**Background**
A firm rents out training and demonstration cells to trade schools, fairs and small workshops. Each cell is a bench with a six-axis industrial arm on it. Learners program the arms, run them into things and pass them on to the next customer. The firm needs a small, fully enclosed arm that survives this and that its own fitters can keep running.

**Goals**
- Carry 4 kg at the tool flange, with a reach of 675 mm from the base axis to the wrist centre.
- Swing at least 280° about the base.
- Turn at 150°/s or more on the three large axes, and at 200°/s or more on the three wrist axes.
- Repeat a position within ±0.1 mm.
- Hold its pose when power is cut. A trapped person must be freed without mains.
- Survive a full-speed run into the end of any axis's travel.
- Have no cables outside the arm, and bring at least eight 24 V signal lines to the forearm for tools.
- Let parts that wear be changed with the arm on its bench.

**Constraints**
- 300 arms a year, at a middle price.
- At most 50 kg, so that two people can lift it.
- Tool face to ISO 9409-1-31.5-4-M5.
- The bench has four M10 threads on a 165 mm square, and two 8 mm dowels 228 mm apart on its centre line.
- Controller and servo drives stand in the bench, on single-phase 220 V. The arm's motors may total 1,850 W. All lines enter at the back of the arm's foot.
- Dry indoor rooms, with some dust.
- The maker is a small machine builder with its own machining shop. It can't pay for permanent metal moulds at this volume, and it doesn't cut gears.

**Design reasoning**

**What the arm has to hold**

The worst static case is the arm stretched level with 4 kg at the flange. I use estimated link masses: upper arm 3.6 kg, elbow 7.0, forearm 4.2, wrist 2.3.

- J2: (4 × 0.664 + 2.3 × 0.59 + 4.2 × 0.48 + 7.0 × 0.30 + 3.6 × 0.13) × 9.81 = 84 N m.
- J3: (4 × 0.394 + 2.3 × 0.32 + 4.2 × 0.21 + 7.0 × 0.03) × 9.81 = 33 N m.
- J4 and J5, with the flange square to the forearm: (4 × 0.089 + 2.3 × 0.03) × 9.81 = 4.2 N m.
- J1 carries no weight in its turning direction, but it must speed up about 6.3 kg m².

**1. Reach: 100 + 270 + 305 mm**

The shoulder axis stands 100 mm in front of the base axis, and the upper arm is 270 mm long. From the elbow axis to the wrist centre it is √(280² + 120²) = 304.6 mm. A shoulder axis above the base axis would lean back further, but would need 100 mm more arm, and so more torque at J2. I accept the shorter lean.

**2. One upper arm, at the side**

A forked upper arm would need a second casting wall and a second bearing at both joints. One arm beside the shoulder puts elbow, forearm and wrist, with the load, 98 mm from the J2 output face: 17.5 kg × 9.81 × 0.098 = 17 N m of tilt. J1's peak can add up to 157 N m. The reducer's crossed roller bearing should take both, which the supplier's sheet must confirm, so the fork loses.

**3. The J3 motor lies in the elbow**

Halfway up the upper arm, the 100 mm long motor would stick out of a beam that is 37 mm thick. Across the elbow it drives J3 directly. The forearm's axis then has to pass beside it, hence the 120 mm elbow offset.

**4. Strain wave reducers throughout**

A planetary gearbox with 3 arc minutes of play at J2 would move the flange by 0.58 mm at 664 mm. Strain wave units have almost none, and come with their own output bearing.

**5. Direct where the axis is free, belts where cables or width forbid it**

J1 and J4 have hollow reducers with the loom in the middle, so their motors stand beside them on belts. At J5, a motor on the axis would reach about 150 mm from the forearm's middle. With a belt it lies 141 mm behind the wrist, under covers that end at 74 mm. J2, J3 and J6 are direct.

| Axis | Motor | Ratio | Rated torque | Static need | Speed |
|---|---|---|---|---|---|
| J1 | 600 W | 1.5 × 50 | 67 N m | none | 180°/s |
| J2 | 750 W | 100 | 137 N m | 84 N m | 180°/s |
| J3 | 200 W | 100 | 40 N m | 33 N m | 180°/s |
| J4 | 150 W | 1.6 × 50 | 17 N m | 4.2 N m | 225°/s |
| J5 | 100 W | 80 | 7.8 N m | 4.2 N m | 225°/s |
| J6 | 50 W | 80 | 5.4 N m | see below | 360°/s |

At J2 the motor would give 2.39 × 100 × 0.7 = 167 N m, so the reducer sets the rating. J1 reaches full speed in about 0.3 s (6.3 × 3.14 / 67). J6 can hold 4 kg up to 5.4 / 39.2 = 0.14 m off its axis. It is the only motor that passes its rated 3,000 rpm, at 4,800 of the 6,000 allowed.

J2's peak of 333 N m, and the weight that stands forward, tilt the J1 reducer, by an estimated 410 N m at most with the arm's inertia. Its bearing takes 460 N m.

**6. Cables inside, with a place for every twist**

The main loom hangs in a free loop in the pedestal and rises through J1. It rolls round the J2 and J3 reducers in milled troughs, at a bend radius of 30 mm or more. J1 twists it by 160° over 553 mm, or 290° a metre, against a cable rating of 360. Past the elbow, loose cores replace the jacketed cables, because J4 and J5 leave less length for the twist.

**7. Stops that learners may hit**

J1 to J5 have polyurethane buffers, met 2.5 to 6.5° outside the working range (0.4° at J2 backward). J2 backward brings about 34 J, taken in 7 mm at an estimated 11 kN. At 130 mm from the J2 axis that makes 1,430 N m. J2's rotor takes part of it, but even half would overload the J1 bearing. This buffer must be softer and longer, at the cost of some lean; its stroke has to be worked out, as do the loads from the other stops. No cable passes J6, so it needs no stop.

**8. Aluminium sand castings**

Motors and reducers weigh 17.5 kg, which leaves 32 kg for the rest. The rest comes to about 22 kg with aluminium castings. Iron castings, 2.7 times as heavy, would exceed the limit. At 300 a year, wooden patterns pay and metal moulds don't. Milling these hollow links from solid would turn most of the block into chips.

**Making**

- Eight casting patterns in A356-T6: base, shoulder and its cover, upper arm, elbow, forearm, fork cover (two an arm) and wrist housing. Most cast walls have 1.2° of draft, and most machined faces 2.5 mm of stock.
- Lids: 2 mm 5052 sheet, laser cut and painted.
- Adapters, motor plates, bearing cap, spacer and J2 stop block: 6061, turned or milled.
- Stop blocks of J1, J4 and J5, and the J3 stop pin: 42CrMo4. Trunnion and tool flange: C45.
- Loom guards: sintered PA12. Cable sleeves: turned acetal.
- Bought: motors with brakes and absolute encoders, reducers, belts, pulleys, bearings, connectors.
- Hand unit for the brakes, which the model leaves out: a bought plastic case with battery, six push buttons, lead and plug, wired in the shop.

**Assembly and service**

1. Screw the J1 reducer under the shoulder, lower both into the base, then add motor and belt.
2. Slide the J2 drive into the barrel and bolt on the upper arm.
3. Build the J3 drive into the elbow, and bolt the elbow to the arm.
4. Set the forearm with its J4 reducer on the elbow, and fit the J4 motor from behind.
5. Hang the wrist between the J5 reducer and the trunnion. Add the J5 motor and its belt, the J6 drive and the tool flange.
6. Clip and earth the looms, which are drawn in as each joint closes, set the zeros with a 6 mm pin through reamed holes (a gauge at J6), and close the lids.

For a new J1 belt, the connector plate comes off the back and the loom is unplugged there. The belt passes over the plugs, and a jack screw tightens it from outside.

**Check against the brief**

- Payload 4 kg: every axis holds it statically within its rating, with its centre up to 90 mm in front of the flange. J5 sets that: (7.8 / 9.81 − 2.3 × 0.03) / 4 = 0.18 m from its axis. J3 then bears 37 of its 40 N m, so the links have to be weighed to confirm it. Endurance is to be tested, because the upper arm is the weak spot. With the arm upright, J1's peak of 157 N m brings its root to an estimated 106 MPa, so the controller keeps J1 under 95 N m in regular duty. That still gives 106 × 95 / 157 = 64 MPa, and sand-cast A356-T6 endures only about 60. Before release, the root must get thicker or the limit lower.
- Reach 675 mm: met (674.6, rounded).
- Base swing 280°: met, 320°.
- Speeds: met by calculation, 180°/s on the large axes and 225 to 360°/s at the wrist.
- Repeatability ±0.1 mm: to be tested.
- Holding without power: met by calculation. The J2 brake holds 3.2 × 100 = 320 N m against 84, and J3's holds 150 against 33. To free a person without mains, every arm comes with a hand unit that plugs into the brake socket at the back. It has a hold-to-run button for each axis and a 24 V battery of 2 Ah. All six brakes together draw 2.2 A, so it can hold them open for 2 / 2.2 = 0.9 hours. An open J2 brake lets the arm sink with up to 84 / 0.664 = 127 N at the flange, so a warning on the unit says to hold the arm up first. The firm's fitters charge the battery and try every button before each hire.
- Full-speed runs into the stops: not met at J2 backward until its buffer is changed and its stop moved forward. The loads from the other stops are to be worked out, then all are to be tested on the first arm.
- Cables inside: met. Signal lines: met, nine.
- Wearing parts on the bench: met for the J1 and J5 belts. A new J4 belt has to pass over the forearm's loom; that, and changing the main loom, are to be tried. Not shown for the J1 buffers, felt ring and reducer, which lie under the shoulder: a way to the J1 housing screws through the connector opening has to be worked out.
- Mass 50 kg: about 40 kg without cables by adding up the links. To be weighed.
- Motor power 1,850 W: met, exactly. Supply and entry: met, with the drives in the bench on single-phase 220 V and all lines through the connector plate at the back.
- Tool face and bench pattern: met, with four M5 on a 31.5 mm circle, 11 mm bolt holes on a 165 mm square and 8 mm dowel holes 228 mm apart.
- Dry rooms with dust: to be tested. Felt rings close the seams of J1 to J3. The lids have no gaskets and the pedestal has vents, so the arm must stay dry.
- Price: not costed. Quotes for drives and castings have to be added up before release.

Two more trade-offs. Leaning back with a stretched elbow, the elbow would reach the turntable, so the controller keeps J2 above −62° − J3/2. Past that limit, the turntable would strike the elbow's casting or its thin rear lid before J2 meets its buffer. So J2's backward stop must come forward, until the elbow clears the turntable at every J3 angle with the buffer fully pressed. That costs a folded arm over 30° of lean (from −92° to above −62°), which the brief doesn't ask for. And shoulder and elbow have thick places that may hide shrink voids, so the first castings of both get sectioned.

The model that follows still lacks the new J2 buffer and the J2 stop's new place, and the upper arm's root still needs more thickness or a lower J1 limit. I won't release the arm before all three are settled.

design.py (build123d, millimetres) builds the pieces and their assembly, and ends with product, the parts list, where each made piece names the folder of its shop programs. Its other words: bodies: what moves as one, the first standing still; joins: how the copies of a body hold; joints: a tree, each at 0 in the pose drawn; couples: gears, screws, belts and cables; cables: drawn only; order: each copy with the way it comes from, and how far; show: about six seconds of the product at work; stands: false if it is held, hung or bolted down; mounted: what a wall, door or bench holds; yearly: how many are made in a year; spec: the ratings, loads, sizes and flows of such a product; drives: what moves each axis; tools: tool points with their payload; unit: two parts of one bought reducer or screw. Part 1 of 5:

FILE: design.py
"""Six-axis industrial arm, 4 kg payload, 675 mm reach to the wrist centre."""
import math
from functools import cache
from typing import NamedTuple

from build123d import *


# ---------------------------------------------------------------- axes
J2_HEIGHT, J2_OFFSET = 354, 100
UPPER_ARM = 270
ELBOW_OFFSET, FOREARM = 120, 280
FLANGE = 89
POSE = (-21, 30, 136, 0, 3, 0)  # from the upright, stretched arm
RANGES = ((-160, 160), (-92, 130), (0, 160), (-160, 160), (-120, 120), (-360, 360))

# Each link has its own frame: x along the level axes, -y forward.
BOLT_REACH = 10  # the hold-down bolts go this far into the bench
F0 = Pos(0, 0, BOLT_REACH)
F1 = F0 * Rot(0, 0, POSE[0])
F2 = F1 * Pos(0, -J2_OFFSET, J2_HEIGHT) * Rot(POSE[1], 0, 0)
F3 = F2 * Pos(0, 0, UPPER_ARM) * Rot(POSE[2] - 90, 0, 0)
F4 = F3 * Pos(0, -FOREARM, ELBOW_OFFSET) * Rot(0, POSE[3], 0)
F5 = F4 * Rot(POSE[4], 0, 0)
F6 = F5 * Rot(0, POSE[5], 0)
FRAMES = {"base": F0, "shoulder": F1, "upper arm": F2, "elbow": F3, "forearm": F4, "wrist": F5, "flange": F6}

# ---------------------------------------------------------------- shop sizes
DRAFT = 1.2  # degrees
STOCK = 2.5  # on machined faces of castings
LEAD_IN = 0.5
EDGE_BREAK = 0.3  # on the cut edges of castings that a hand or a cable meets; it is in the programs, and isn't drawn
PILOT_PLAY = 0.03  # seats are bored this much over the pilots of bought units; between made pieces it comes off the shaft
SHEET = 2
PITCH = {3: 0.5, 4: 0.7, 5: 0.8, 6: 1, 8: 1.25, 10: 1.5}
CLEAR = {3: 3.4, 4: 4.5, 5: 5.5, 6: 6.6, 8: 9, 10: 11}
HEAD = {3: 5.5, 4: 7, 5: 8.5, 6: 10, 8: 13, 10: 16}
HEX_KEY = {3: 2.5, 4: 3, 5: 4, 6: 5, 8: 6, 10: 8}
DRILL_POINT = 140
WAYS = {"+X": Vector(1, 0, 0), "-X": Vector(-1, 0, 0), "+Y": Vector(0, 1, 0), "-Y": Vector(0, -1, 0), "+Z": Vector(0, 0, 1), "-Z": Vector(0, 0, -1)}
ON_BASE = (Align.CENTER, Align.CENTER, Align.MIN)


# ---------------------------------------------------------------- bought drive units
class Motor(NamedTuple):
    watts: int
    frame: int
    corners: int
    length: int
    flange: int
    pilot: int
    circle: int
    screw: int
    shaft: int
    reach: int
    key: int
    end_screw: int
    brake: float
    grams: int


M750 = Motor(750, 80, 104, 140, 8, 70, 90, 6, 19, 35, 6, 6, 3.2, 2800)
M600 = Motor(600, 60, 80, 145, 7, 50, 70, 5, 14, 30, 5, 5, 2, 1900)
M200 = Motor(200, 60, 80, 100, 7, 50, 70, 5, 14, 30, 5, 5, 1.5, 1170)
M150 = Motor(150, 40, 53, 113, 5, 30, 46, 4, 8, 25, 3, 3, 0.48, 720)
M100 = Motor(100, 40, 53, 101, 5, 30, 46, 4, 8, 25, 3, 3, 0.32, 600)
M50 = Motor(50, 40, 53, 87, 5, 30, 46, 4, 8, 25, 3, 3, 0.32, 520)
MOTOR_PILOT = 3
SHAFT_SEAL = {19: (30, 5), 14: (24, 5), 8: (16, 4)}  # the motor's own oil seal: outside, width
SOCKET, LATCH = (8, 14, 5), (1, 0.4, 6)  # across, along the motor, deep; the latch's thickness, barb and length in the plug
SOCKET_FROM_END, SOCKET_X = 16, {"Power": 6.5, "Encoder": -6.5}
PLUG = (11, 22, 9)
KEY_OUT = {2: 0.8, 3: 1.2, 5: 2, 6: 2.5}  # DIN 6885 keys over the shaft
KEYWAY_OUT = {2: 1, 3: 1.4, 5: 2.3, 6: 2.8}


class CupGear(NamedTuple):
    """Cup-type strain wave unit. z = 0 is the back of its flange, the output faces +z."""
    size: int
    ratio: int
    flange: int
    flange_h: float
    body: int
    length: int
    out: int
    out_h: float
    pilot: int
    pilot_h: float
    cup: int
    circle: float
    count: int
    screw: int
    out_circle: float
    out_count: int
    out_screw: int
    out_depth: float
    o_ring: tuple
    grams: tuple  # circular spline, flexspline, wave generator


class HollowGear(NamedTuple):
    """Hollow-shaft strain wave unit. z = 0 is its fixed face, the output ring faces +z."""
    size: int
    ratio: int
    fixed: int
    fixed_h: int
    out: int
    length: int
    pilot: int
    cup: int
    shaft: int
    bore: int
    reach: int
    circle: int
    count: int
    screw: int
    depth: float
    out_circle: int
    out_count: int
    out_screw: int
    spigot_h: int  # on the output, of the pilot's diameter
    grams: tuple


G1 = HollowGear(32, 50, 112, 15, 142, 42, 85, 81, 45, 36, 32, 100, 12, 6, 12, 132, 12, 5, 4, (1420, 1370, 810))  # light series: bears 460 N m of tilt, J2 gives it 410 at most
G2 = CupGear(32, 100, 138, 12, 113, 45, 80, 5, 90, 5, 81, 125, 12, 6, 55, 8, 8, 13, (100, 2), (2100, 580, 520))
G3 = CupGear(20, 100, 93, 9, 72, 33, 52, 5, 58, 4, 51, 82, 8, 5, 32, 8, 6, 10, (64, 1.5), (630, 210, 140))
G4 = HollowGear(17, 50, 63, 14, 80, 32, 44, 43, 25, 19, 27, 54, 8, 4, 8, 72, 8, 4, 0, (420, 390, 190))  # high-torque series: 21 N m rated, 44 peak
G5 = CupGear(17, 80, 62, 22, 62, 24.5, 38, 2.5, 48, 2, 43, 56, 10, 3, 27, 10, 3, 7, (), (290, 110, 60))  # flat series
G6 = CupGear(14, 80, 74, 13.5, 74, 16, 42, 2.5, 42, 8, 36, 61, 6, 3, 31.5, 12, 3, 6, (46, 1.5), (370, 80, 50))  # flat series
GEAR_PILOT_H = 4
MOTOR_CORD, SQUEEZED, GROOVE_W = 1.5, 0.78, 1.4  # O-ring round a motor's pilot; depth and width of every O-ring's seat, in cords
RING_GAP = 0.5
OUTPUT_SEAT = 3  # depth of each link's pilot on its reducer's output


class Pulley(NamedTuple):
    """z = 0 is the end of its hub."""
    pitch: int
    teeth: int
    bore: int
    key: int
    hub: int
    hub_h: float
    track: float
    flange: int
    set_screw: int
    set_length: int
    grams: int
    sink: tuple = ()  # a counterbore for an end screw: diameter, depth


def belt_centres(length, small, big):
    free, step = length - small.pitch * (small.teeth + big.teeth) / 2, small.pitch * (big.teeth - small.teeth) / (2 * math.pi)
    return (free + math.sqrt(free ** 2 - 8 * step ** 2)) / 4


# HTD pulleys and belts
P1_MOTOR, P1_INPUT = Pulley(5, 24, 14, 5, 28, 7, 11, 42, 4, 5, 40), Pulley(5, 36, 45, 0, 58, 8, 13, 0, 4, 6, 48)
P_SMALL, P4_INPUT = Pulley(3, 25, 8, 3, 20, 5.5, 7, 28, 3, 5, 12), Pulley(3, 40, 25, 0, 36, 6, 9, 0, 3, 6, 22)
P5_INPUT = Pulley(3, 25, 8, 2, 14, 3, 7, 28, 0, 0, 8, (13, 3))
PITCH_LINE = {5: 0.57, 3: 0.38}
GROOVE = {5: (3.3, 2.2), 3: (2.1, 1.3)}  # width, depth
BELT = {5: (9, 1.7), 3: (6, 1.2)}  # width, thickness of the back
PULLEY_FLANGE_T = {5: 1, 3: 0.5}
SHAFT_FLAT = 0.6
BELTS = {"J1": (260, P1_MOTOR, P1_INPUT), "J4": (177, P_SMALL, P4_INPUT), "J5": (357, P_SMALL, P5_INPUT)}
J1_CENTRES, J4_CENTRES, J5_CENTRES = (belt_centres(*sizes) for sizes in BELTS.values())
SLOT_WASHER = {5: (5.3, 15, 2), 3: (3.2, 9, 1)}  # DIN 7349, hardened: 55 MPa at most beside a motor plate's slots


class Coupling(NamedTuple):
    """A harness socket and its plug: thickness, width and length of each part."""
    socket: tuple
    nose: tuple
    plug: tuple
    screws: tuple  # their pitch, and how far from the socket's back


TRUNK_COUPLING, FORE_COUPLING = Coupling((14, 38, 20), (10, 34, 6), (13, 36, 10), (26, 6)), Coupling((14, 22, 20), (10, 18, 6), (13, 20, 10), (12, 6))

# Hard stops: solid dogs with pads of polyurethane
STOP_ANGLE, DOG_PLAY = {"J1": 162.5, "J2": 133, "J5": 125}, 0.1
PADS = {"J1": (14, 22, 22), "J2": (18, 15, 24), "Small": (3.5, 6.5, 8)}  # thickness, radial width, height
SMALL_DOG, DOG_NOSE, DOG_SCREWS = (44, 14, 8), (7, 8.5), 32  # of J4 and J5: bar, nose, pitch of the screws
# J2 backward: the arm with 4 kg, its rotor and its weight bring 34 J at full speed, which the buffer takes in 7 mm, at 11 kN.
J2_BUFFER = (32, 25, 8, 12)  # diameter, height, stud, its length
# J3: 7.5 J put up to 69 N m on the pin. Its collar opens at 81 N m, and presses the casting with 100 MPa at most.
J3_POST, J3_COLLAR, J3_SPIGOT = (13, 15), (26, 3), (14, 5)  # the stop pin's three steps: diameter, length
J3_SLEEVE_D, J3_POST_SCREW, J3_POST_WASHER = 25, (8, 20), (8.4, 16, 1.6)
ZERO_PIN = 6  # reamed across each joint
FELT_SQUEEZE = 0.5  # of the rings in the seams of J1, J2 and J3

# Harness
POWER_D, HEAVY_POWER_D, SIGNAL_D, EARTH_D = 4.5, 6, 4, 2.5
LOOSE_CORES = {"Power": (6, 1.15), "Encoder": (3, 1.5), "User": (5, 1.5)}  # past the elbow there are no jackets: count and diameter of the cores or pairs
MAIN_RING, FORE_RING = 5.6, 3  # the circles that the cables of the main loom and of the forearm's loom lie on
LOOM_D = {"Trunk": 17, "Main": 16, "Forearm": 10, "Wrist": 10}
CLIP_W, CLIP_WALL, CLIP_T, CLIP_EYE = 9, 2, 1.2, 5  # P-clips: band, band with rubber, both tabs, from the loop to the screw
GROMMET_HOLE, GROMMET_WEB, GROMMET_ROOM = 22, 3, 28
BOSS_PAD, BOSS_SPOT = 15, 16  # cast bosses for clips and earth studs, and their spot faces

# ---------------------------------------------------------------- base
PEDESTAL_D, PEDESTAL_WALL = 200, 6
COLLAR_D, COLLAR_Z, BASE_TOP = 260, 221, 243
FOOT, FOOT_H, FOOT_CORNER = 206, 18, 14
EAR_X, EAR_W = 125, 44
DOWEL_D, DOWEL_X = 8, 114
BOLT_SQUARE, BOLT_SEAT_Z, BOLT_SEAT_H, BOLT_SEAT_D, BOLT_SEAT_R = 165, 10, 14, 80, 148
RELIEF_W, RELIEF_H = 128, 3
BOTTOM_D, BOTTOM_Z, BOTTOM_CIRCLE, BOTTOM_ANGLES = 196, 7, 176, (30, 150, 210, 330)
DECK_Z, DECK_T, WELL_D, WELL_FLOOR_D, DECK_SEAT = 220, 10, 206, 196, 120
BOX_W, BOX_Z, BOX_H, BOX_Y = 132, 102, 124, 114  # connector box
VENTS_Z, VENT_D = (65, 72, 79, 86, 93, 164, 171), 2.5
ZERO_NOTCH = (4, 10, 2)
J1_DOG, J1_DOG_R, J1_DOG_SCREWS, J1_DOG_Z = (48, 22, 10), 84, [(-15, 82), (15, 82)], (217, 260)  # its foot, and the floors of its pockets in base and shoulder
J1_PIN_AT, J1_EAR = (0, 121), (18, 22, 12)
J1_POST, J1_PLATE_T = 30, 9
J1_PLATE_Z = DECK_Z - DECK_T - J1_POST - J1_PLATE_T
J1_POSTS = [(side * x, y) for x, y in ((50, 14), (42, 102)) for side in (-1, 1)]  # from the motor's axis; a key reaches their screws through the connector box
J1_PLATE_TAIL, J1_PLATE_HOLE = 126, (66, 62, (0, 64))  # the edge that the jack screw pushes; the way for the loom and for a new belt
JACK, JACK_HEAD, JACK_NUT, JACK_BOSS = (6, 50), 4, (10, 5.2), 20  # tightens the J1 belt from outside
JACK_Z = J1_PLATE_Z + J1_PLATE_T / 2
SLOT_TRAVEL = 4
HAN_CUTOUT, HAN_HOLES, HAN_FLANGE, HAN_AT = (82, 35), (103, 32), (113, 43), (0, BOX_Z - 24)  # size 16B bulkhead housing
PANEL_T, BATTERY, BATTERY_AT, EARTH_AT = 4, (29, 51, 14.5), (20, BOX_Z + 24), (-30, BOX_Z + 12)
RELEASE_CUTOUT, RELEASE_HOLES, RELEASE_AT = (16, 12), 28, (-28, BOX_Z + 40)  # socket for releasing the brakes
CLAMP_T, CLAMP_W, CLAMP_HOLES, CLAMP_BITE = 0.8, 14, 47, 0.2
BRACKET, BRACKET_Z, BRACKET_POST, BRACKET_CLIP_AT = (112, 68), 91.5, 55, (-40, 88)  # stands behind the connector plate, and comes out with it
TRUNK_X, TRUNK_Z = (-11, 28), 126  # the couplings on it, where the main loom is unplugged: power, signals
BASE_EARTH = (0, 83, 20)

# ---------------------------------------------------------------- shoulder
TABLE_D, TABLE_Z, TABLE_TOP, TABLE_BLEND = 224, 245, 278, 10
BARREL_D, BARREL_WALL, BARREL_LEFT, SEAM_X = 190, 5.5, -92, 65
DOME_X, DOME_WALL, DOME_CIRCLE = -117, 4, 170
HUMP_X, HUMP_Y = (-70, 56), 72
J1_OUT_Z = DECK_Z + G1.length
J1_HUB_D, J1_HUB_TOP, J1_DISH = 146, 278, (108, 274)
J2_BACK, J2_ADAPTER = 53, 22
J2_SEAT = J2_BACK - J2_ADAPTER
J2_WELL_D, J2_WINDOW_D, J2_WINDOW_TOP, J2_WALL = 178, 110, 44, 14
J2_MOUTH_D, TOOLING_CIRCLE, TOOLING_ANGLES = 159, 156, (-42, 0, 42, 88)
J2_TROUGH, J2_TROUGH_X = (68, 90, 129, 277), -2  # the loom's loop rolls in it: radii and angles, floor
TROUGH_WALL, TROUGH_STOCK = 5, 2
J2_CLIP, SHOULDER_EARTH = (63, 60), (61, 90)  # radius and angle about J2
J2_LEDGE, J2_LEDGE_W, J2_LEDGE_T = (89, 25, 268), 42, 13  # the arm's buffer lands on it
J2_OVERRUN = -97  # the turntable's rim is relieved for the elbow this far
J2_DOG, J2_DOG_X, J2_DOG_SCREWS = (71, 86, 283, 323), (42, 70.5), (296, 309)  # radii and angles in the upper arm, to the middle of its pad
J2_PIN, J2_PIN_POSE = (80, 63), 45  # radius and angle in the upper arm; J2 when the pin goes in
SLEEVE_FLANGE = 3

# ---------------------------------------------------------------- upper arm
ARM_X, ARM_INNER, ARM_FACE, DISC_FACE = 66.5, 70, 107, 121.5
LOWER_CONE, UPPER_CONE = (192, 126), (154, 98)
BEAM_W = 108
BEAM_WALLS = ((25, 76, 12), (10, 146, 40), (14, 216, 8))  # thickness, place along the arm, rounding: the channel's walls grow toward both cones
COVER_FROM_R, COVER_W = 75, 103
COVER_ROWS, COVER_Y = (70, 106, 142, 178, 214), 46.5
PAIR_PITCH, CAP_SCREW_R = 9, 44
GUSSET = ((-74, 262), (-90, 218), (-53, 181))
J3_STOP_R, CONE_WALLS = 91, (5, 6.5)
ROOT_PAD, ROOT_PAD_FROM = 3, 20  # thickens the lower cone where the beam's rear wall runs in, from this angle to the zero pin's boss
J3_PIN = (62, 230)  # radius and angle about J3, which stands at 90 degrees when the pin goes in
ARM_RUN, ARM_CLIPS, ARM_BOSS_X = (95, 11), (25, 60), 81  # the loom's slanted run: its start and angle, and the clips along it
ARM_EARTH_AT = (-32, 146)
J2_BUFFER_AT, J2_BUFFER_Y, J2_BUFFER_WALL = (86, 130), 55, 20  # on the rear edge
J3_POST_X, J3_POST_BOSS, J3_POST_RIB = 69, 28, 14
HUB_PLUG, HUB_O_RING = (20, 16), (16.5, 2)  # with it out, the J2 motor can be freed of its wave generator and drawn to the left
NIPPLE = (80, 180)

# ---------------------------------------------------------------- elbow
ELBOW_LEFT, ELBOW_RIGHT, ELBOW_FRONT, ELBOW_TOP, J4_FACE = -70, 63, 188, 105, -50
DRUM_LEFT = ELBOW_LEFT - 2
ELBOW_BACK, ELBOW_WALL, ELBOW_EDGE, DRUM_D = 40, 5.5, 11, 150
LID_W, LID_Y, LID_SCREWS = 89, (-31, 94), (39, -25, 88)
ZERO_PLATE, ZERO_Y, ZERO_SCREWS = (72, 11), -38, 51
REAR_LID, REAR_Z = (108, 134), 113
SIDE_LID_D, SIDE_CIRCLE = 138, 126
LID_OPENING, REAR_OPENING, SIDE_OPENING = (69, 105), (94, 120), 112
J3_BACK, J3_ADAPTER = 57, 16
J3_SEAT = J3_BACK - J3_ADAPTER
J3_WELL_D, J3_WALL_X, J3_WINDOW = 138, 31.5, 64
J3_TROUGH, J3_TROUGH_X, J3_CLIP = (50, 70, -72, 47), -2.5, (43, 180)
J4_WALL, J4_POST, PLATE_T = 10, 25, 5
J4_FACE_FROM, J4_SWEEP_D, J4_STOP_R, J4_STOP_PIN = 56, 148, 37, (8, 28, 9.5)  # the pin: diameter, length, how far it stands out
J4_PIN_AT = (-34, 40)  # from the J4 axis
COUPLING_Y, COUPLING_Z = -10, (135, 161)  # where the forearm's loom is unplugged
ELBOW_CLIP_AT, ELBOW_EARTH = (52, 135), (-38, -35, 126)
SMALL_PLATE, SMALL_POSTS = (60, 42), [(x, y) for x in (-25, 25) for y in (-13, 13)]

# ---------------------------------------------------------------- forearm
FORE_X, FORE_Z, FORE_END = 47, 55, 228
CHEEK_R, FORK_X, PAD_Y, CROTCH = 53, 37, 73, (100, 90)
USER_HOLES = [(x, y) for x in (-42, 42) for y in (80, 100)]
PORT_LID = ((41, 106), (41, 186), (32, 220))
PORT_LID_SCREWS = [(-36, 111), (36, 111), (-27, 214), (27, 214)]
PORT_X, PORT_Y, PORT_D = 17, 192, 18
USER_Y, USER_OPENING, USER_SCREWS = 149, (45, 26), 53
SIDE_SCREW = (210, 28)
FORK_COVER_X, FORK_COVER_WALL = 74, 3.5
FORK_COVER_SCREWS, FORK_SEAT_X = [(85, -44), (85, 44), (-45, 0), (188, 0)], 55
J4_FIXED_Y = FOREARM + J4_FACE
J4_OUT_Y = J4_FIXED_Y - G4.length
J4_HUB, J4_DOG_R, J5_DOG_R = 13, 41, 36.5  # the dogs' bars from their axes
ZERO_LINE = (1, 0.5)  # width, depth
J5_PLATE_X = 43
PORT_OPENING, LEFT_WINDOW = (62, 86, 161), (66, 76, 144)  # two sizes and the place along the arm
BEARING, BEARING_X = (50, 65, 7), -45.5  # 6810: tight on the trunnion, and free to slide in the cheek, since the J5 reducer locates the wrist
INPUT_BEARING = (8, 16, 5)  # 688, on each side of the J5 wave generator
WAVE_WASHER, WAVE_SEAT = (11.8, 15.8, 0.25, 2.3), (16.5, 1.6)  # bore, outside, strip, free height; holds both against the cap with 45 N, against 27 N of thrust
INPUT_SPACER, END_WASHER = (8.1, 10.5, 3), (3.2, 12, 1)  # an end screw clamps pulley, spacer and inner ring against the shaft's shoulder
CAP_D, CAP_T, CAP_CIRCLE, CAP_HUB_D, CAP_BORE, CAP_FLAT = 77, 4.5, 70, 21, 14.6, 34.5  # carries the J5 reducer and its outer input bearing
J5_PIN_AT, GUIDE_AT, FOREARM_EARTH_AT = (0, -41), (80, 30), (84, -8)

# ---------------------------------------------------------------- wrist
WRIST_W, WRIST_TOP, WRIST_BACK, WRIST_NOSE = 50, 53, 60, -61
BOSS_D, BOSS_X, NOSE_D = 72, 35, 68
WRIST_LID, WRIST_LID_Y, WRIST_LID_OPENING = 40, (-51, 56), (32, 82)
WRIST_LID_SCREWS = [(x, y) for x in (-16, 16) for y in (-46, 51)]
WRIST_HOLES = [(-16, -56), (16, -56)]
LAND_D, J5_LUG = 55, (69, 6)  # the trunnion's shoulder; its stop lug's diameter and height
TRUNNION_PILOT, TRUNNION_CIRCLE, TRUNNION_FLANGE, BEARING_PRESS = 35, 43, 2.5, 0.01
TRUNNION_PLAY = 0.2  # the bearing, not the pilot, centres it on the J5 reducer's axis
J5_OUT_X, J5_ROOM_X, J5_HEAD_X = 28, 30, 24
J6_POCKET, WRIST_EARTH = (42, 49), (0, -28, 40)  # milled round the J6 motor: width, floor
J6_ADAPTER, J6_ADAPTER_D, J6_ADAPTER_FLANGE = 24, 54, 3
J6_BACK = WRIST_NOSE - J6_ADAPTER_FLANGE
TOOL_D = 47
TOOL_PILOT, TOOL_DOWEL, TOOL_DOWEL_OUT = (24, 4), (3, 8), 3  # centre and clock the flange on the J6 output
TOOL_SPIGOT, TOOL_RECESS, TOOL_CIRCLE, TOOL_PIN = (40, 6), (20, 6), 31.5, (5, 7)  # ISO 9409-1-31.5-4-M5
TOOL_T = FLANGE + J6_BACK - G6.length


# ---------------------------------------------------------------- sketch and hole helpers
def level(axis, at):
    """The sketch plane across an axis. Its coordinates are (y, z), (x, z) or (x, y)."""
    return {"X": Plane.YZ.offset(at), "Y": Plane.XZ.offset(-at), "Z": Plane.XY.offset(at)}[axis[-1]]


def on(axis, at, points):
    return [level(axis, at).from_local_coords((*p, 0)) for p in points]


def polar(radius, degrees, centre=(0, 0)):
    return (centre[0] + radius * math.cos(math.radians(degrees)), centre[1] + radius * math.sin(math.radians(degrees)))


def ring(diameter, count, start=None, centre=(0, 0)):
    start = 180 / count if start is None else start
    return [polar(diameter / 2, start + k * 360 / count, centre) for k in range(count)]


def grid(width, height, centre=(0, 0)):
    return [(centre[0] + i * width / 2, centre[1] + j * height / 2) for i, j in ((-1, -1), (1, -1), (1, 1), (-1, 1))]


def lean(height):
    return abs(height) * math.tan(math.radians(DRAFT))


def outline(corners):
    """A polygon; a third number rounds that corner."""
    with BuildSketch() as sketch:
        Polygon(*[c[:2] for c in corners], align=None)
        for corner in corners:
            if len(corner) > 2 and corner[2]:
                fillet(sketch.vertices().sort_by_distance((*corner[:2], 0))[0], corner[2])
    return sketch.sketch


def both_sides(corners, flip=0):
    """Corners of one half, followed by their mirror image."""
    return [*corners, *[tuple(-v if k == flip else v for k, v in enumerate(c)) for c in corners[::-1] if c[flip]]]


def oblong(width, height, centre=(0, 0), radius=0):
    return outline([(*c, radius) for c in grid(width, height, centre)])


def discs(diameter, *centres):
    with BuildSketch() as sketch:
        with Locations(*(centres or [(0, 0)])):
            Circle(diameter / 2)
    return sketch.sketch


def sector(inner, outer, start, end, centre=(0, 0)):
    fan = [polar(2 * outer, start + (end - start) * k / 4, centre) for k in range(5)]
    return (discs(2 * outer, centre) - discs(2 * inner, centre)) & outline([centre, *fan])


def arc_slot(inner, outer, start, end, centre=(0, 0), inset=0):
    with BuildSketch() as sketch:
        with BuildLine(mode=Mode.PRIVATE):
            middle = CenterArc(centre, (inner + outer) / 2, start, end - start)
        SlotArc(middle, outer - inner - 2 * inset)
    return sketch.sketch


def spoke(width, angle, centre=(0, 0)):
    """A strip along a radius: the room of a stop's pad between the two faces that press it."""
    return Pos(*centre) * Rot(0, 0, angle) * oblong(200, width, (100, 0))


def prism(axis, start, end, sketch, mode=Mode.ADD, taper=0):
    return extrude(level(axis, start) * sketch, amount=abs(end - start), dir=WAYS[("+" if end > start else "-") + axis], taper=taper, mode=mode)


def spin(axis, corners, centre=(0, 0), mode=Mode.ADD):
    """Revolves corners (radius, place along the axis) about an axis through centre."""
    origin, along = on(axis, 0, [centre])[0], WAYS["+" + axis]
    radial = Vector(0, 0, -1) if axis != "Z" else Vector(-1, 0, 0)
    return revolve(Plane(origin, radial, radial.cross(along)) * outline(corners), Axis(origin, along), mode=mode)


def blend(part, radius, pick=lambda edge: True):
    """Rounds the corners where the last feature meets what was there."""
    fillet([edge for edge in part.edges(Select.NEW) if pick(edge)], radius)


def draft_faces(axis, pull, low, high, reach):
    """Trims to two cast faces across an axis. They lie at low and high at a distance reach from the parting, and further out on it."""
    corners = both_sides([(0, low - lean(reach)), (reach, low), (reach, high), (0, high + lean(reach))])
    prism(next(a for a in "XYZ" if a not in (axis, pull)), -300, 300, outline([c[::1 if pull < axis else -1] for c in corners]), Mode.INTERSECT)


def seat(axis, face, floor, diameter, centre=(0, 0)):
    """Cuts a round seat with its lead-in."""
    r, inward = diameter / 2, math.copysign(LEAD_IN, floor - face)
    spin(axis, [(0, face), (r + LEAD_IN, face), (r, face + inward), (r, floor), (0, floor)], centre, Mode.SUBTRACT)


def facing(way, at, x_dir=None):
    """The place of a round part whose own z points this way."""
    return Plane(at, x_dir or ((0, 1, 0) if way[1] == "X" else (1, 0, 0)), WAYS[way]).location


class Holes(NamedTuple):
    """kind: tap, drill, ream or spot (flat bottom). way: the side that they open to. sink: a counterbore's diameter and depth."""
    kind: str
    d: float
    way: str
    points: list
    depth: float
    through: bool = False
    sink: tuple = ()

    @property
    def core(self):
        return round(self.d - PITCH[self.d], 2) if self.kind == "tap" else self.d

    @property
    def drilled(self):
        return self.depth + (3 * PITCH[self.d] if self.kind == "tap" and not self.through else 0)


def holes(kind, d, way, at, points, depth, through=False, sink=()):
    return Holes(kind, d, way, on(way, at, points), depth, through, sink)


def hole_shape(h):
    corners = [(0, 0), (h.sink[0] / 2, 0), (h.sink[0] / 2, -h.sink[1]), (h.d / 2, -h.sink[1])] if h.sink else [(0, 0), (h.d / 2, 0)]
    corners.append((h.d / 2, -h.depth))
    if h.drilled > h.depth:
        corners += [(h.core / 2, -h.depth), (h.core / 2, -h.drilled)]
    point = 0 if h.through or h.kind == "spot" else h.core / 2 / math.tan(math.radians(DRILL_POINT / 2))
    with BuildPart() as tool:
        spin("Z", [*corners, (0, -h.drilled - point)])
    return tool.part


def drill(table):
    for h in table:
        shape = hole_shape(h)
        add([facing(h.way, p) * shape for p in h.points], mode=Mode.SUBTRACT)


def threads_of(table):
    return [{"male": False, "d": h.d, "pitch": PITCH[h.d], "from": list(p), "to": list(p - WAYS[h.way] * h.depth)} for h in table if h.kind == "tap" for p in h.points]


def motor_holes(m, centre=(0, 0)):
    """Four corner holes; the 40 frame has two."""
    return ring(m.circle, 4 if m.frame > 40 else 2, 45, centre)


# ---------------------------------------------------------------- base
J1_MOTOR_AT = (0, -J1_CENTRES)
J1_POST_AT = [(x, y - J1_CENTRES) for x, y in J1_POSTS]
BOX_SCREWS = grid(BOX_W - 16, BOX_H - 16, (0, BOX_Z))
BOTTOM_SCREWS = [polar(BOTTOM_CIRCLE / 2, angle) for angle in BOTTOM_ANGLES]
BASE_DOG_SCREWS = [(x, -y) for x, y in J1_DOG_SCREWS]
FIXTURE_HOLES = holes("tap", 8, "+Z", DECK_Z + STOCK, both_sides([(76, -20), (30, 72)]), DECK_T + 2 * STOCK, True)  # hold the casting on its fixture, and are plugged
BASE_HOLES = [
    holes("drill", CLEAR[10], "-Z", 0, grid(BOLT_SQUARE, BOLT_SQUARE), BOLT_SEAT_Z, True),
    holes("ream", DOWEL_D, "-Z", RELIEF_H, [(-DOWEL_X, 0), (DOWEL_X, 0)], FOOT_H - RELIEF_H + 2, True),
    holes("tap", 4, "-Z", BOTTOM_Z, BOTTOM_SCREWS, 8),
    holes("spot", BOSS_SPOT, "-Z", BASE_EARTH[2] - STOCK, [BASE_EARTH[:2]], STOCK),
    holes("tap", 4, "-Z", BASE_EARTH[2], [BASE_EARTH[:2]], 7),
    holes("spot", 16, "-Z", DECK_Z - DECK_T - 2 * STOCK, J1_POST_AT + BASE_DOG_SCREWS, 2 * STOCK),
    holes("drill", CLEAR[G1.screw], "+Z", DECK_Z, ring(G1.circle, G1.count), DECK_T, True),
    holes("tap", 5, "+Z", DECK_Z + STOCK, J1_POST_AT, DECK_T + STOCK, True),
    holes("drill", CLEAR[8], "+Z", J1_DOG_Z[0], BASE_DOG_SCREWS, J1_DOG_Z[0] - DECK_Z + DECK_T, True),
    holes("ream", ZERO_PIN, "+Z", BASE_TOP, [J1_PIN_AT], BASE_TOP - COLLAR_Z, True),
    holes("tap", 4, "+Y", BOX_Y, BOX_SCREWS, 9),
    holes("tap", JACK[0], "+Y", BOX_Y, [(0, JACK_Z)], BOX_Y - PEDESTAL_D / 2 + PEDESTAL_WALL + 0.5, True),
    holes("drill", VENT_D, "-Y", -PEDESTAL_D / 2, [(0, z) for z in VENTS_Z], PEDESTAL_WALL + 0.5, True),
]


def j1_dog_outline(side=1, gap=0.0):
    return oblong(J1_DOG[0] + 2 * gap, J1_DOG[1] + 2 * gap, (0, side * J1_DOG_R), 6.5 + gap)


def box_outline(margin):
    """The connector box, with the jack screw's boss on top of it."""
    boss = oblong(JACK_BOSS + 2 * margin, 2 * JACK_BOSS + 2 * margin, (0, JACK_Z - JACK_BOSS / 2), 9)
    with BuildSketch() as sketch:
        add([oblong(BOX_W + 2 * margin, BOX_H + 2 * margin, (0, BOX_Z), 9), boss])
        fillet(sketch.vertices().sort_by_distance((0, BOX_Z + BOX_H / 2, 0))[:2], 5)
    return sketch.sketch


def box_window():
    w, h = BOX_W / 2 - 8, BOX_H / 2 - 8
    corners = [(w, -h + 9, 3), (w, h - 9, 3), (w - 9, h - 9, 4), (w - 9, h, 3)]
    return outline([(x, z + BOX_Z, r) for x, z, r in both_sides([(w - 9, -h, 3), (w - 9, -h + 9, 4), *corners])])


@cache
def base_outside():
    r, c, f = PEDESTAL_D / 2, COLLAR_D / 2, FOOT / 2
    with BuildPart() as foot:
        side = [(f - lean(f) / 2, -f, FOOT_CORNER), (f + lean(f) / 2, -EAR_W / 2 - 6, 8), (EAR_X, -EAR_W / 2 + 6, 12), (EAR_X + 0.4, 0)]
        prism("Z", -STOCK - lean(f), FOOT_H + 1, outline(both_sides(both_sides(side, 1))))
        prism("X", -c, c, outline(both_sides([(0, -STOCK - lean(f)), (c, -STOCK + lean(c - f)), (c, FOOT_H + 1 - lean(c)), (0, FOOT_H + 1)])), Mode.INTERSECT)
    with BuildPart() as collar:
        spin("Z", [(0, COLLAR_Z - 1.5), (c, COLLAR_Z - 1.5, 6), (c, BASE_TOP + 10), (0, BASE_TOP + 10)])
        draft_faces("Z", "Y", COLLAR_Z + 1.5, BASE_TOP + STOCK, c + 1)
    with BuildPart() as part:
        spin("Z", [(0, 8), (r + 2.5, 8), (r + 2.5, FOOT_H - 2), (r, FOOT_H + 5, 12), (r, COLLAR_Z - 4, 8), (r + 7, COLLAR_Z + 3), (0, COLLAR_Z + 3)])
        add([foot.part, collar.part])
        prism("Y", 68, BOX_Y + STOCK, box_outline(1), taper=DRAFT)
        blend(part, 4)
    return part.part


@cache
def base_room():
    r, under = PEDESTAL_D / 2 - PEDESTAL_WALL, DECK_Z - DECK_T - STOCK
    well, floor, bore = WELL_D / 2, WELL_FLOOR_D / 2, G1.pilot / 2 - STOCK
    with BuildPart() as part:
        spin("Z", [(0, -8), (r, -8), (r, under, 5), (bore, under), (bore, DECK_Z + STOCK), (floor - 1, DECK_Z + STOCK, 3), (well, COLLAR_Z + 9, 3), (well, BASE_TOP + 8), (0, BASE_TOP + 8)])
        for angle in BOTTOM_ANGLES:  # bosses for the bottom plate
            prism("Z", BOTTOM_Z - STOCK, BOTTOM_Z + 15, Rot(0, 0, angle) * oblong(30, 16, (BOTTOM_CIRCLE / 2 + 7, 0), 7.5), Mode.SUBTRACT)
        prism("Z", BASE_EARTH[2] - STOCK, BASE_EARTH[2] + 13, oblong(BOSS_PAD, 30, (0, BASE_EARTH[1] + 15 - BOSS_PAD / 2), BOSS_PAD / 2 - 0.1), Mode.SUBTRACT)
        prism("Y", 60, BOX_Y + 8, box_window())
    return part.part


def make_base():
    with BuildPart() as part:
        add(base_outside())
        add(base_room(), mode=Mode.SUBTRACT)
        # foot: four pads, a relief between them, the seat of the bottom plate
        prism("Z", 0, -10, oblong(300, 300), Mode.SUBTRACT)
        prism("Z", RELIEF_H, 0, oblong(300, RELIEF_W), Mode.SUBTRACT)
        prism("Z", RELIEF_H, 0, oblong(RELIEF_W, 300), Mode.SUBTRACT)
        prism("Z", BOTTOM_Z, 0, discs(BOTTOM_D), Mode.SUBTRACT)
        prism("Z", BOLT_SEAT_Z, BOLT_SEAT_Z + BOLT_SEAT_H, discs(BOLT_SEAT_D, *ring(2 * BOLT_SEAT_R, 4)), Mode.SUBTRACT)
        # collar and reducer deck
        prism("Z", BASE_TOP, BASE_TOP + 10, discs(300), Mode.SUBTRACT)
        prism("Z", DECK_Z, BASE_TOP, discs(DECK_SEAT), Mode.SUBTRACT)
        prism("Z", DECK_Z - DECK_T, DECK_Z - DECK_T - 5, discs(G1.fixed + 2), Mode.SUBTRACT)
        seat("Z", DECK_Z, DECK_Z - DECK_T, G1.pilot + PILOT_PLAY)
        prism("Z", J1_DOG_Z[0], BASE_TOP, j1_dog_outline(-1, DOG_PLAY), Mode.SUBTRACT)
        prism("Z", BASE_TOP - ZERO_NOTCH[2], BASE_TOP, oblong(ZERO_NOTCH[0], 2 * ZERO_NOTCH[1], (0, -COLLAR_D / 2), 1.9), Mode.SUBTRACT)
        prism("Y", BOX_Y, BOX_Y + 5, box_outline(3), Mode.SUBTRACT)
        drill([*BASE_HOLES, FIXTURE_HOLES])
    return part.part


# ---------------------------------------------------------------- shoulder
J2_AT = (-J2_OFFSET, J2_HEIGHT)
J2_CLIP_AT, SHOULDER_EARTH_AT = polar(*J2_CLIP, J2_AT), polar(*SHOULDER_EARTH, J2_AT)
J2_FLOOR, J2_WALL_X = J2_SEAT + STOCK + 1, J2_SEAT - J2_WALL
SKIRT_NOTCH_AT = (0, -TABLE_D / 2 - 1)  # faces the base's zero notch
J2_LUG_ANGLE = J2_DOG[3] + STOP_ANGLE["J2"] - 360
J1_SLEEVE_Z, J1_DOG_HEAD_Z = J1_OUT_Z + G1.spigot_h, J1_DOG_Z[1] + 9
TOOLING_HOLES = holes("drill", 5, "+X", J2_FLOOR, [polar(TOOLING_CIRCLE / 2, a, J2_AT) for a in TOOLING_ANGLES], J2_FLOOR - J2_WALL_X, True)  # hold the casting on its fixture
SHOULDER_HOLES = [
    holes("tap", G1.out_screw, "-Z", J1_OUT_Z, ring(G1.out_circle, G1.out_count), 10),
    holes("tap", G2.screw, "+X", J2_SEAT, ring(G2.circle, G2.count, centre=J2_AT), J2_WALL + 2),
    holes("tap", 4, "+X", J2_SEAT, [J2_CLIP_AT, SHOULDER_EARTH_AT], J2_WALL + STOCK, True),
    holes("ream", ZERO_PIN, "+X", SEAM_X, [polar(J2_PIN[0], J2_PIN[1] + J2_PIN_POSE, J2_AT)], 10),
    holes("spot", BOSS_SPOT, "-X", J2_WALL_X - 2 * STOCK, [SHOULDER_EARTH_AT], STOCK),
    holes("tap", 4, "-X", BARREL_LEFT, ring(DOME_CIRCLE, 6, centre=J2_AT), 9),
    holes("drill", CLEAR[8], "+Z", TABLE_TOP + 2, J1_DOG_SCREWS, TABLE_TOP + 2 - J1_DOG_Z[1], True, (14, TABLE_TOP + 2 - J1_DOG_HEAD_Z)),
    holes("ream", ZERO_PIN, "-Z", TABLE_Z, [J1_PIN_AT], J1_EAR[2], True),
]


def hump(inset):
    """The rise behind the barrel that the cables pass through."""
    r = BARREL_D / 2 - 3 - inset
    foot, crown = (HUMP_Y - inset, TABLE_TOP - 5), polar(r, 62, J2_AT)
    side = outline([foot, (HUMP_Y - inset - 6, TABLE_TOP + 46, 40 - inset), crown, (-J2_OFFSET + 20, foot[1] + 40), (-J2_OFFSET + 20, foot[1])])
    with BuildPart() as part:
        prism("X", 0, HUMP_X[0] + inset, side, taper=DRAFT)
        prism("X", 0, HUMP_X[1] - inset, side, taper=DRAFT)
        ends = part.faces().filter_by(Plane.YZ)
        fillet([e for e in ends.edges() if e.center().Y > -40 and e.center().Z > foot[1] + 5], 14 - inset)
    return part.part


def barrel_blend(x):
    """A section of the blend between the barrel's underside and the turntable's rim."""
    r, rim = BARREL_D / 2 + 1 - lean(x), 0.5 - math.sqrt(TABLE_D ** 2 / 4 - x ** 2)
    angle = -math.degrees(math.acos((rim - TABLE_BLEND + J2_OFFSET) / (r + TABLE_BLEND)))
    on_rim, on_barrel = (rim, polar(r + TABLE_BLEND, angle, J2_AT)[1]), polar(r, angle, J2_AT)
    with BuildSketch() as sketch:
        with BuildLine():
            RadiusArc(on_barrel, on_rim, TABLE_BLEND)
            Polyline(on_rim, (rim, on_barrel[1] + TABLE_BLEND), on_barrel)
        make_face()
    return level("X", x) * sketch.sketch


@cache
def shoulder_outside():
    r, t = BARREL_D / 2, TABLE_D / 2
    left, right = BARREL_LEFT - STOCK, SEAM_X + STOCK
    with BuildPart() as table:
        prism("Z", TABLE_Z - 10, TABLE_TOP + 10, discs(TABLE_D))
        draft_faces("Z", "X", TABLE_Z - 2, TABLE_TOP - 1, t + 1)
        fillet([e for e in table.edges().filter_by(GeomType.ELLIPSE) if e.center().Z > TABLE_TOP - 5], 6)
        spin("X", [(0, SEAM_X - 1), (r + 4, SEAM_X - 1), (r + 5.2, t + 5), (0, t + 5)], J2_AT, Mode.SUBTRACT)  # room for the upper arm's cone
        spin("X", [(0, left + 1), (r + 3, left + 1), (r + 3.6, -t - 5), (0, -t - 5)], J2_AT, Mode.SUBTRACT)  # and for the cover
        spin("X", both_sides([(0, -t), (DRUM_D / 2 + 1.2 + lean(t), -t), (DRUM_D / 2 + 1.2, 0)], 1), polar(UPPER_ARM, 90 + J2_OVERRUN, J2_AT), Mode.SUBTRACT)  # and for the elbow
    with BuildPart() as part:
        add(table.part)
        spin("X", [(0, left), (r - 0.5, left), (r + 1.6, 0), (r + 0.1, right), (0, right)], J2_AT)  # the barrel is widest on the parting, not at its rim
        loft([barrel_blend(k * (SEAM_X - 2) / 6) for k in range(-8, 7)])
        add(hump(0))
        for side in (1, -1):  # ear for the zero pin
            prism("X", 0, side * J1_EAR[0] / 2, oblong(J1_EAR[1], J1_EAR[2] + STOCK, (J1_PIN_AT[1] - 4, TABLE_Z + (J1_EAR[2] - STOCK) / 2), 2), taper=DRAFT)
    return part.part


@cache
def shoulder_room():
    r, left, wall, window = BARREL_D / 2 - BARREL_WALL, BARREL_LEFT, J2_WALL_X, J2_WINDOW_D / 2
    inner, outer, start, end = J2_TROUGH
    with BuildPart() as back:
        add(hump(BARREL_WALL))
        prism("X", -100, 100, oblong(400, 200, (0, J1_HUB_TOP + 100)), Mode.INTERSECT)
        prism("X", wall, 100, discs(BARREL_D, J2_AT), Mode.SUBTRACT)
    with BuildPart() as well:
        prism("X", J2_FLOOR, SEAM_X + 8, discs(J2_WELL_D, J2_AT))
        lug = sector(J2_DOG[0] + 1, outer + 2, J2_LUG_ANGLE, start, J2_AT) - spoke(PADS["J2"][0], J2_LUG_ANGLE, J2_AT)  # stops J2 forward
        prism("X", J2_FLOOR, SEAM_X + STOCK, lug, Mode.SUBTRACT)
        prism("X", wall, J2_FLOOR, discs(J2_WINDOW_D, J2_AT) - oblong(J2_WINDOW_D, 40, (J2_AT[0], J2_HEIGHT + J2_WINDOW_TOP + 20)))
    with BuildPart() as part:
        spin("X", [(0, left - 8), (J2_MOUTH_D / 2, left - 8), (J2_MOUTH_D / 2, left + 15), (r, left + 22, 5), (r + 1, 0), (r + 0.5, wall, 2), (0, wall)], J2_AT)
        prism("Z", TABLE_Z, J1_HUB_TOP, discs(J1_HUB_D), Mode.SUBTRACT)
        add([back.part, well.part])
        prism("Z", J1_DISH[1], J1_HUB_TOP, discs(J1_DISH[0]) & oblong(2 * (HUMP_X[1] - 10), 80, (0, 16), 12))
        # the walls of the loom's trough, thick where the reducer's screws enter
        prism("X", J2_TROUGH_X - TROUGH_WALL, wall, sector(inner - TROUGH_WALL, outer + 4, start, end + 18, J2_AT), Mode.SUBTRACT)
        prism("X", wall - 9, wall, sector(window + 1, inner, start, end + 18, J2_AT), Mode.SUBTRACT)
        prism("X", J2_TROUGH_X + TROUGH_STOCK, SEAM_X + 8, arc_slot(*J2_TROUGH, J2_AT, TROUGH_STOCK))
        prism("X", wall - 2 * STOCK, wall, discs(BOSS_PAD, SHOULDER_EARTH_AT), Mode.SUBTRACT)
    return part.part


def j2_ledge_outline(wall=0):
    return oblong(2 * J2_LEDGE_W + 2 * wall, J2_LEDGE_W + 2 * wall, (J2_LEDGE[0] + J2_LEDGE_W / 2, J2_LEDGE[1]), J2_LEDGE_W / 2 - 0.1)


@cache
def shoulder_hollow():
    """The hollow under the turntable, with the pads for the J1 dog and under the J2 buffer's ledge."""
    r, b, hub, roof, face = TABLE_D / 2 - 7, BARREL_D / 2, J1_HUB_D / 2, TABLE_TOP - 7, J1_OUT_Z - STOCK
    with BuildPart() as part:
        spin("Z", [(0, TABLE_Z - 10), (r, TABLE_Z - 10), (r, roof, 4), (hub, roof + 1, 4), (hub, face), (0, face)])
        spin("X", [(0, -120), (b + 10, -120), (b + 10, BARREL_LEFT + 4), (b + 1, BARREL_LEFT + 11), (b + 1, SEAM_X - 12), (b + 10, SEAM_X - 5), (b + 10, 120), (0, 120)], J2_AT, Mode.SUBTRACT)
        prism("Z", J1_DOG_Z[1] - 5, TABLE_TOP, oblong(J1_DOG[0] + 16, 44, (0, hub + 14), 3), Mode.SUBTRACT)
        prism("Z", J2_LEDGE[2] - J2_LEDGE_T, TABLE_TOP, j2_ledge_outline(BARREL_WALL) - discs(J1_HUB_D - 2), Mode.SUBTRACT)
    return part.part


def sleeve_flange_d(gear):
    return gear.shaft + 8


def make_shoulder():
    with BuildPart() as part:
        add(shoulder_outside())
        add([shoulder_room(), shoulder_hollow()], mode=Mode.SUBTRACT)
        # underside: pilot on the J1 output, seat of the cable sleeve
        prism("Z", TABLE_Z, TABLE_Z - 10, discs(260), Mode.SUBTRACT)
        prism("Z", J1_OUT_Z, TABLE_Z, discs(J1_HUB_D + 1), Mode.SUBTRACT)
        seat("Z", J1_OUT_Z, J1_SLEEVE_Z + 0.5, G1.pilot + PILOT_PLAY)
        seat("Z", J1_SLEEVE_Z + 0.5, J1_SLEEVE_Z + SLEEVE_FLANGE + 0.1, sleeve_flange_d(G1) + 0.2)
        prism("Z", J1_OUT_Z, J1_HUB_TOP, discs(G1.bore), Mode.SUBTRACT)
        prism("Z", J1_DOG_Z[1], TABLE_Z, j1_dog_outline(1, DOG_PLAY), Mode.SUBTRACT)
        prism("Z", TABLE_Z, TABLE_Z + ZERO_NOTCH[1], discs(ZERO_NOTCH[0], SKIRT_NOTCH_AT), Mode.SUBTRACT)
        # right: the rim, the J2 adapter's seat and the loom's trough; left: the cover's face
        prism("X", SEAM_X, SEAM_X + 5, discs(BARREL_D + 5, J2_AT), Mode.SUBTRACT)
        seat("X", J2_FLOOR, J2_SEAT, G2.flange, J2_AT)
        prism("X", J2_TROUGH_X, SEAM_X, arc_slot(*J2_TROUGH, J2_AT), Mode.SUBTRACT)
        prism("X", BARREL_LEFT, BARREL_LEFT - 5, discs(BARREL_D + 2, J2_AT), Mode.SUBTRACT)
        prism("Z", J2_LEDGE[2], TABLE_TOP + 5, j2_ledge_outline(), Mode.SUBTRACT)
        drill([*SHOULDER_HOLES, TOOLING_HOLES])
    return part.part


DOME_H, DOME_SEAT = BARREL_LEFT - DOME_X, 8
DOME_HOLES = [holes("drill", CLEAR[4], "+Z", DOME_H, ring(DOME_CIRCLE, 6, 0), DOME_H, True, (8, DOME_H - DOME_SEAT))]


@cache
def dome_outside():
    r = BARREL_D / 2 - 0.5
    with BuildPart() as part:
        spin("Z", [(0, -STOCK), (r + 0.1, -STOCK), (r - 1, DOME_H - 1.5, 15), (0, DOME_H)])
    return part.part


@cache
def dome_room():
    r = BARREL_D / 2 - 0.5 - DOME_WALL
    with BuildPart() as part:
        spin("Z", [(0, -STOCK), (r, -STOCK), (r - 1, DOME_H - 1.5 - DOME_WALL, 11), (0, DOME_H - DOME_WALL)])
        prism("Z", DOME_H, -STOCK, discs(18, *ring(DOME_CIRCLE, 6, 0)), Mode.SUBTRACT, taper=2)
    return part.part


def make_shoulder_cover():
    with BuildPart() as part:
        add(dome_outside())
        add(dome_room(), mode=Mode.SUBTRACT)
        prism("Z", 0, -5, discs(BARREL_D + 5), Mode.SUBTRACT)
        drill(DOME_HOLES)
    return part.part


# ---------------------------------------------------------------- upper arm
J3_AT, J3_STOP_AT = (0, UPPER_ARM), (0, UPPER_ARM - J3_STOP_R)
J2_OUT_X, J3_OUT_X = J2_BACK + G2.length, J3_BACK + G3.length

J2_HEAD_X, J3_HEAD_X = J2_OUT_X + 14, J3_OUT_X + 9
ARM_COVER_SCREWS = [*[(y, z) for y in (-COVER_Y, COVER_Y) for z in COVER_ROWS], (0, UPPER_ARM + 28), *ring(PAIR_PITCH, 2, 90, J3_AT)]
CAP_SCREWS = [*ring(2 * CAP_SCREW_R, 2, 90 - POSE[1]), *ring(PAIR_PITCH, 2, 90 - POSE[1])]
ARM_WINDOWS = [(40, 22, (0, 87)), (40, 28, (-12, UPPER_ARM - 62))]  # cable windows through the cones
ARM_RELIEF, ARM_LIP_X = (ARM_WINDOWS[0][0], 25, (0, 77), 6.5), 100  # inside the lower cone, the window's lip is cut back to a square land, clear of the J2 loom
J2_DOG_SCREW_AT = [polar(sum(J2_DOG[:2]) / 2, angle) for angle in J2_DOG_SCREWS]
ARM_PINS = [polar(*J2_PIN), polar(*J3_PIN, J3_AT)]


def clip_reach(loom):
    return LOOM_D[loom] / 2 + CLIP_WALL + CLIP_EYE


def clip_height(loom):
    return LOOM_D[loom] / 2 + CLIP_WALL


def on_arm_run(along, aside=0):
    return polar(aside, ARM_RUN[1], polar(along, 90 + ARM_RUN[1], (0, ARM_RUN[0])))


ARM_BOSSES = [*[on_arm_run(along, clip_reach("Main")) for along in ARM_CLIPS], ARM_EARTH_AT]
ARM_HOLES = [
    holes("drill", CLEAR[G2.out_screw], "+X", DISC_FACE, ring(G2.out_circle, G2.out_count), DISC_FACE - J2_OUT_X, True, (14, DISC_FACE - J2_HEAD_X)),
    holes("drill", CLEAR[G3.out_screw], "+X", ARM_FACE, ring(G3.out_circle, G3.out_count, centre=J3_AT), ARM_FACE - J3_OUT_X, True, (10.5, ARM_FACE - J3_HEAD_X)),
    holes("tap", 3, "+X", ARM_FACE, ARM_COVER_SCREWS, 7),
    holes("tap", 3, "+X", DISC_FACE, CAP_SCREWS[:2], 7),
    holes("spot", BOSS_SPOT, "+X", ARM_BOSS_X + STOCK, ARM_BOSSES, STOCK),
    holes("tap", 4, "+X", ARM_BOSS_X, ARM_BOSSES, 6.5),
    holes("spot", J3_POST_WASHER[1] + 2, "+X", ARM_BOSS_X + STOCK, [J3_STOP_AT], STOCK),
    holes("drill", CLEAR[J3_POST_SCREW[0]], "+X", ARM_BOSS_X, [J3_STOP_AT], ARM_BOSS_X - J3_POST_X - J3_SPIGOT[1], True),
    holes("tap", J2_BUFFER[2], "+Y", J2_BUFFER_Y, [J2_BUFFER_AT], J2_BUFFER_WALL + 0.5, True),
    holes("ream", ZERO_PIN, "-X", ARM_X, ARM_PINS, ARM_FACE + STOCK + 1 - ARM_X, True),
    holes("spot", 10, "-Y", -BEAM_W / 2 - 5, [NIPPLE], 2),
    holes("tap", 5, "-Y", -BEAM_W / 2 - 3, [NIPPLE], 7),
    holes("tap", 6, "-X", J2_DOG_X[1], J2_DOG_SCREW_AT, 12),
]


def j2_dog_outline(gap=0.0):
    """With a gap, it is the dog's seat, open to the inside and toward the pad."""
    inner, outer, tail, head = J2_DOG
    with BuildSketch() as sketch:
        add(sector(inner - 8, outer + gap, tail - gap, head + 2) if gap else sector(*J2_DOG) - spoke(PADS["J2"][0], head))
        fillet(sketch.vertices().sort_by_distance((*polar(outer, tail), 0))[0], 4.5)
    return sketch.sketch


def cone(centre, sizes, face, mode=Mode.ADD):
    big, small = sizes[0] / 2, sizes[1] / 2
    belly = ((big + small) / 2 + 1.5, (ARM_INNER + face) / 2, 150)
    spin("X", [(0, ARM_X - STOCK), (big - 0.3, ARM_X - STOCK), (big, ARM_INNER), belly, (small - 0.65 * STOCK, face + STOCK), (0, face + STOCK)], centre, mode)


def beam_outline():
    w = BEAM_W / 2
    return outline(both_sides([(w, 30), (w, UPPER_ARM - 45, 200), (w - 6, UPPER_ARM)]))


@cache
def arm_outside():
    with BuildPart() as part:
        prism("X", ARM_INNER, ARM_FACE + STOCK, beam_outline(), taper=2)
        for centre, sizes, face, radius in (((0, 0), LOWER_CONE, DISC_FACE, 14), (J3_AT, UPPER_CONE, ARM_FACE + 0.3, 6)):
            cone(centre, sizes, face)
            blend(part, radius, lambda edge: edge.bounding_box().size.X > 8)
        prism("X", ARM_INNER, ARM_INNER + 12, outline([GUSSET[0], (*GUSSET[1], 20), GUSSET[2], (-30, GUSSET[2][1]), (-30, GUSSET[0][1])]), taper=20)
        prism("X", ARM_INNER, NIPPLE[0] + 7, oblong(12, 16, (-BEAM_W / 2 + 1, NIPPLE[1]), 2), taper=2)  # boss of the plug screw
        prism("X", ARM_INNER, J3_POST_X - STOCK, discs(J3_COLLAR[0] + 1, J3_STOP_AT), taper=5)  # pad for the J3 stop pin
        prism("X", ARM_INNER, J2_BUFFER_AT[0] + J2_BUFFER[0] / 2 + 1, oblong(12, J2_BUFFER[0] + 4, (J2_BUFFER_Y + STOCK - 6, J2_BUFFER_AT[1]), 2), taper=2)  # and for the J2 buffer
    return part.part


def j2_buffer_backing():
    """The rear wall thickens behind the J2 buffer."""
    y, z, wall = J2_BUFFER_Y - J2_BUFFER_WALL, J2_BUFFER_AT[1], BEAM_W / 2 - 4
    return outline([(wall + 4, z - 50), (wall + 4, z + 34), (wall, z + 34), (y, z + 12, 10), (y, z - 12, 10), (wall, z - 50)])


@cache
def arm_channel():
    """The cable channel under the flat cover."""
    with BuildPart() as part:
        prism("X", ARM_FACE + 8, ARM_INNER + 5, outline(both_sides([(BEAM_W / 2 - wall, z, rounding) for wall, z, rounding in BEAM_WALLS])), taper=DRAFT)
        fillet(part.edges().group_by(Axis.X)[0], 3)
        cone((0, 0), LOWER_CONE, DISC_FACE, Mode.SUBTRACT)
        spin("X", [(0, ARM_INNER), (UPPER_CONE[0] / 2, ARM_INNER), (UPPER_CONE[1] / 2 + 8, ARM_FACE), (UPPER_CONE[1] / 2 + 7, ARM_FACE + 10), (0, ARM_FACE + 10)], J3_AT, Mode.SUBTRACT)
        prism("X", ARM_FACE + 9, ARM_INNER, discs(10, *ARM_COVER_SCREWS[:10]), Mode.SUBTRACT, taper=-DRAFT)
        prism("X", ARM_INNER, ARM_BOSS_X + 1.5, discs(J3_POST_BOSS, J3_STOP_AT), Mode.SUBTRACT, taper=5)  # the J3 stop pin's boss, ribbed to both walls
        prism("X", ARM_INNER, ARM_BOSS_X + 1, oblong(BEAM_W, J3_POST_RIB, J3_STOP_AT), Mode.SUBTRACT, taper=5)
        prism("X", ARM_INNER, ARM_FACE + 9, j2_buffer_backing(), Mode.SUBTRACT, taper=DRAFT)
        prism("X", ARM_INNER, ARM_BOSS_X + STOCK, discs(BOSS_PAD, *ARM_BOSSES), Mode.SUBTRACT, taper=3)
    return part.part


@cache
def arm_rooms():
    """The rooms inside the cones, where the cables loop round the reducers."""
    rooms = []
    ends = (((0, 0), LOWER_CONE, DISC_FACE, G2, J2_OUT_X, J2_PIN), (J3_AT, UPPER_CONE, ARM_FACE, G3, J3_OUT_X, J3_PIN))
    for (centre, (big, small), face, gear, out_x, (pin_r, pin_angle)), wall in zip(ends, CONE_WALLS):
        roof, r, hub, hub_x = face - 11, big / 2 - wall, gear.out / 2 + 6, out_x - OUTPUT_SEAT - STOCK
        top = r - (big - small) / 2 * (roof - ARM_INNER) / (face - ARM_INNER)
        with BuildPart() as part:
            spin("X", [(0, ARM_X - 8), (r, ARM_X - 8), (r, ARM_INNER), (top, roof, 4), (hub + 1, roof, 3), (hub, hub_x), (0, hub_x)], centre)
            prism("X", ARM_X - STOCK, roof, Pos(*centre) * Rot(0, 0, pin_angle) * oblong(30, 14, (pin_r + 8, 0), 6), Mode.SUBTRACT)  # boss of the zero pin
            if gear is G2:
                prism("X", ARM_X - STOCK, roof, sector(J2_DOG[0] + 1, big / 2, J2_DOG[2] - 7, J2_DOG[3] - 6), Mode.SUBTRACT)  # and of the J2 dog
                with BuildPart(mode=Mode.SUBTRACT):  # the pad at the beam's root
                    spin("X", [(r - ROOT_PAD, ARM_X - STOCK), (big / 2, ARM_X - STOCK), (big / 2, roof), (top - ROOT_PAD, roof), (r - ROOT_PAD, ARM_INNER)])
                    prism("X", ARM_X - STOCK, roof, sector(hub, big / 2, ROOT_PAD_FROM, pin_angle), Mode.INTERSECT)
        rooms.append(part.part)
    return rooms


def arm_face_outline():
    return oblong(140, 340, (0, 170)) - discs(2 * COVER_FROM_R - 2)
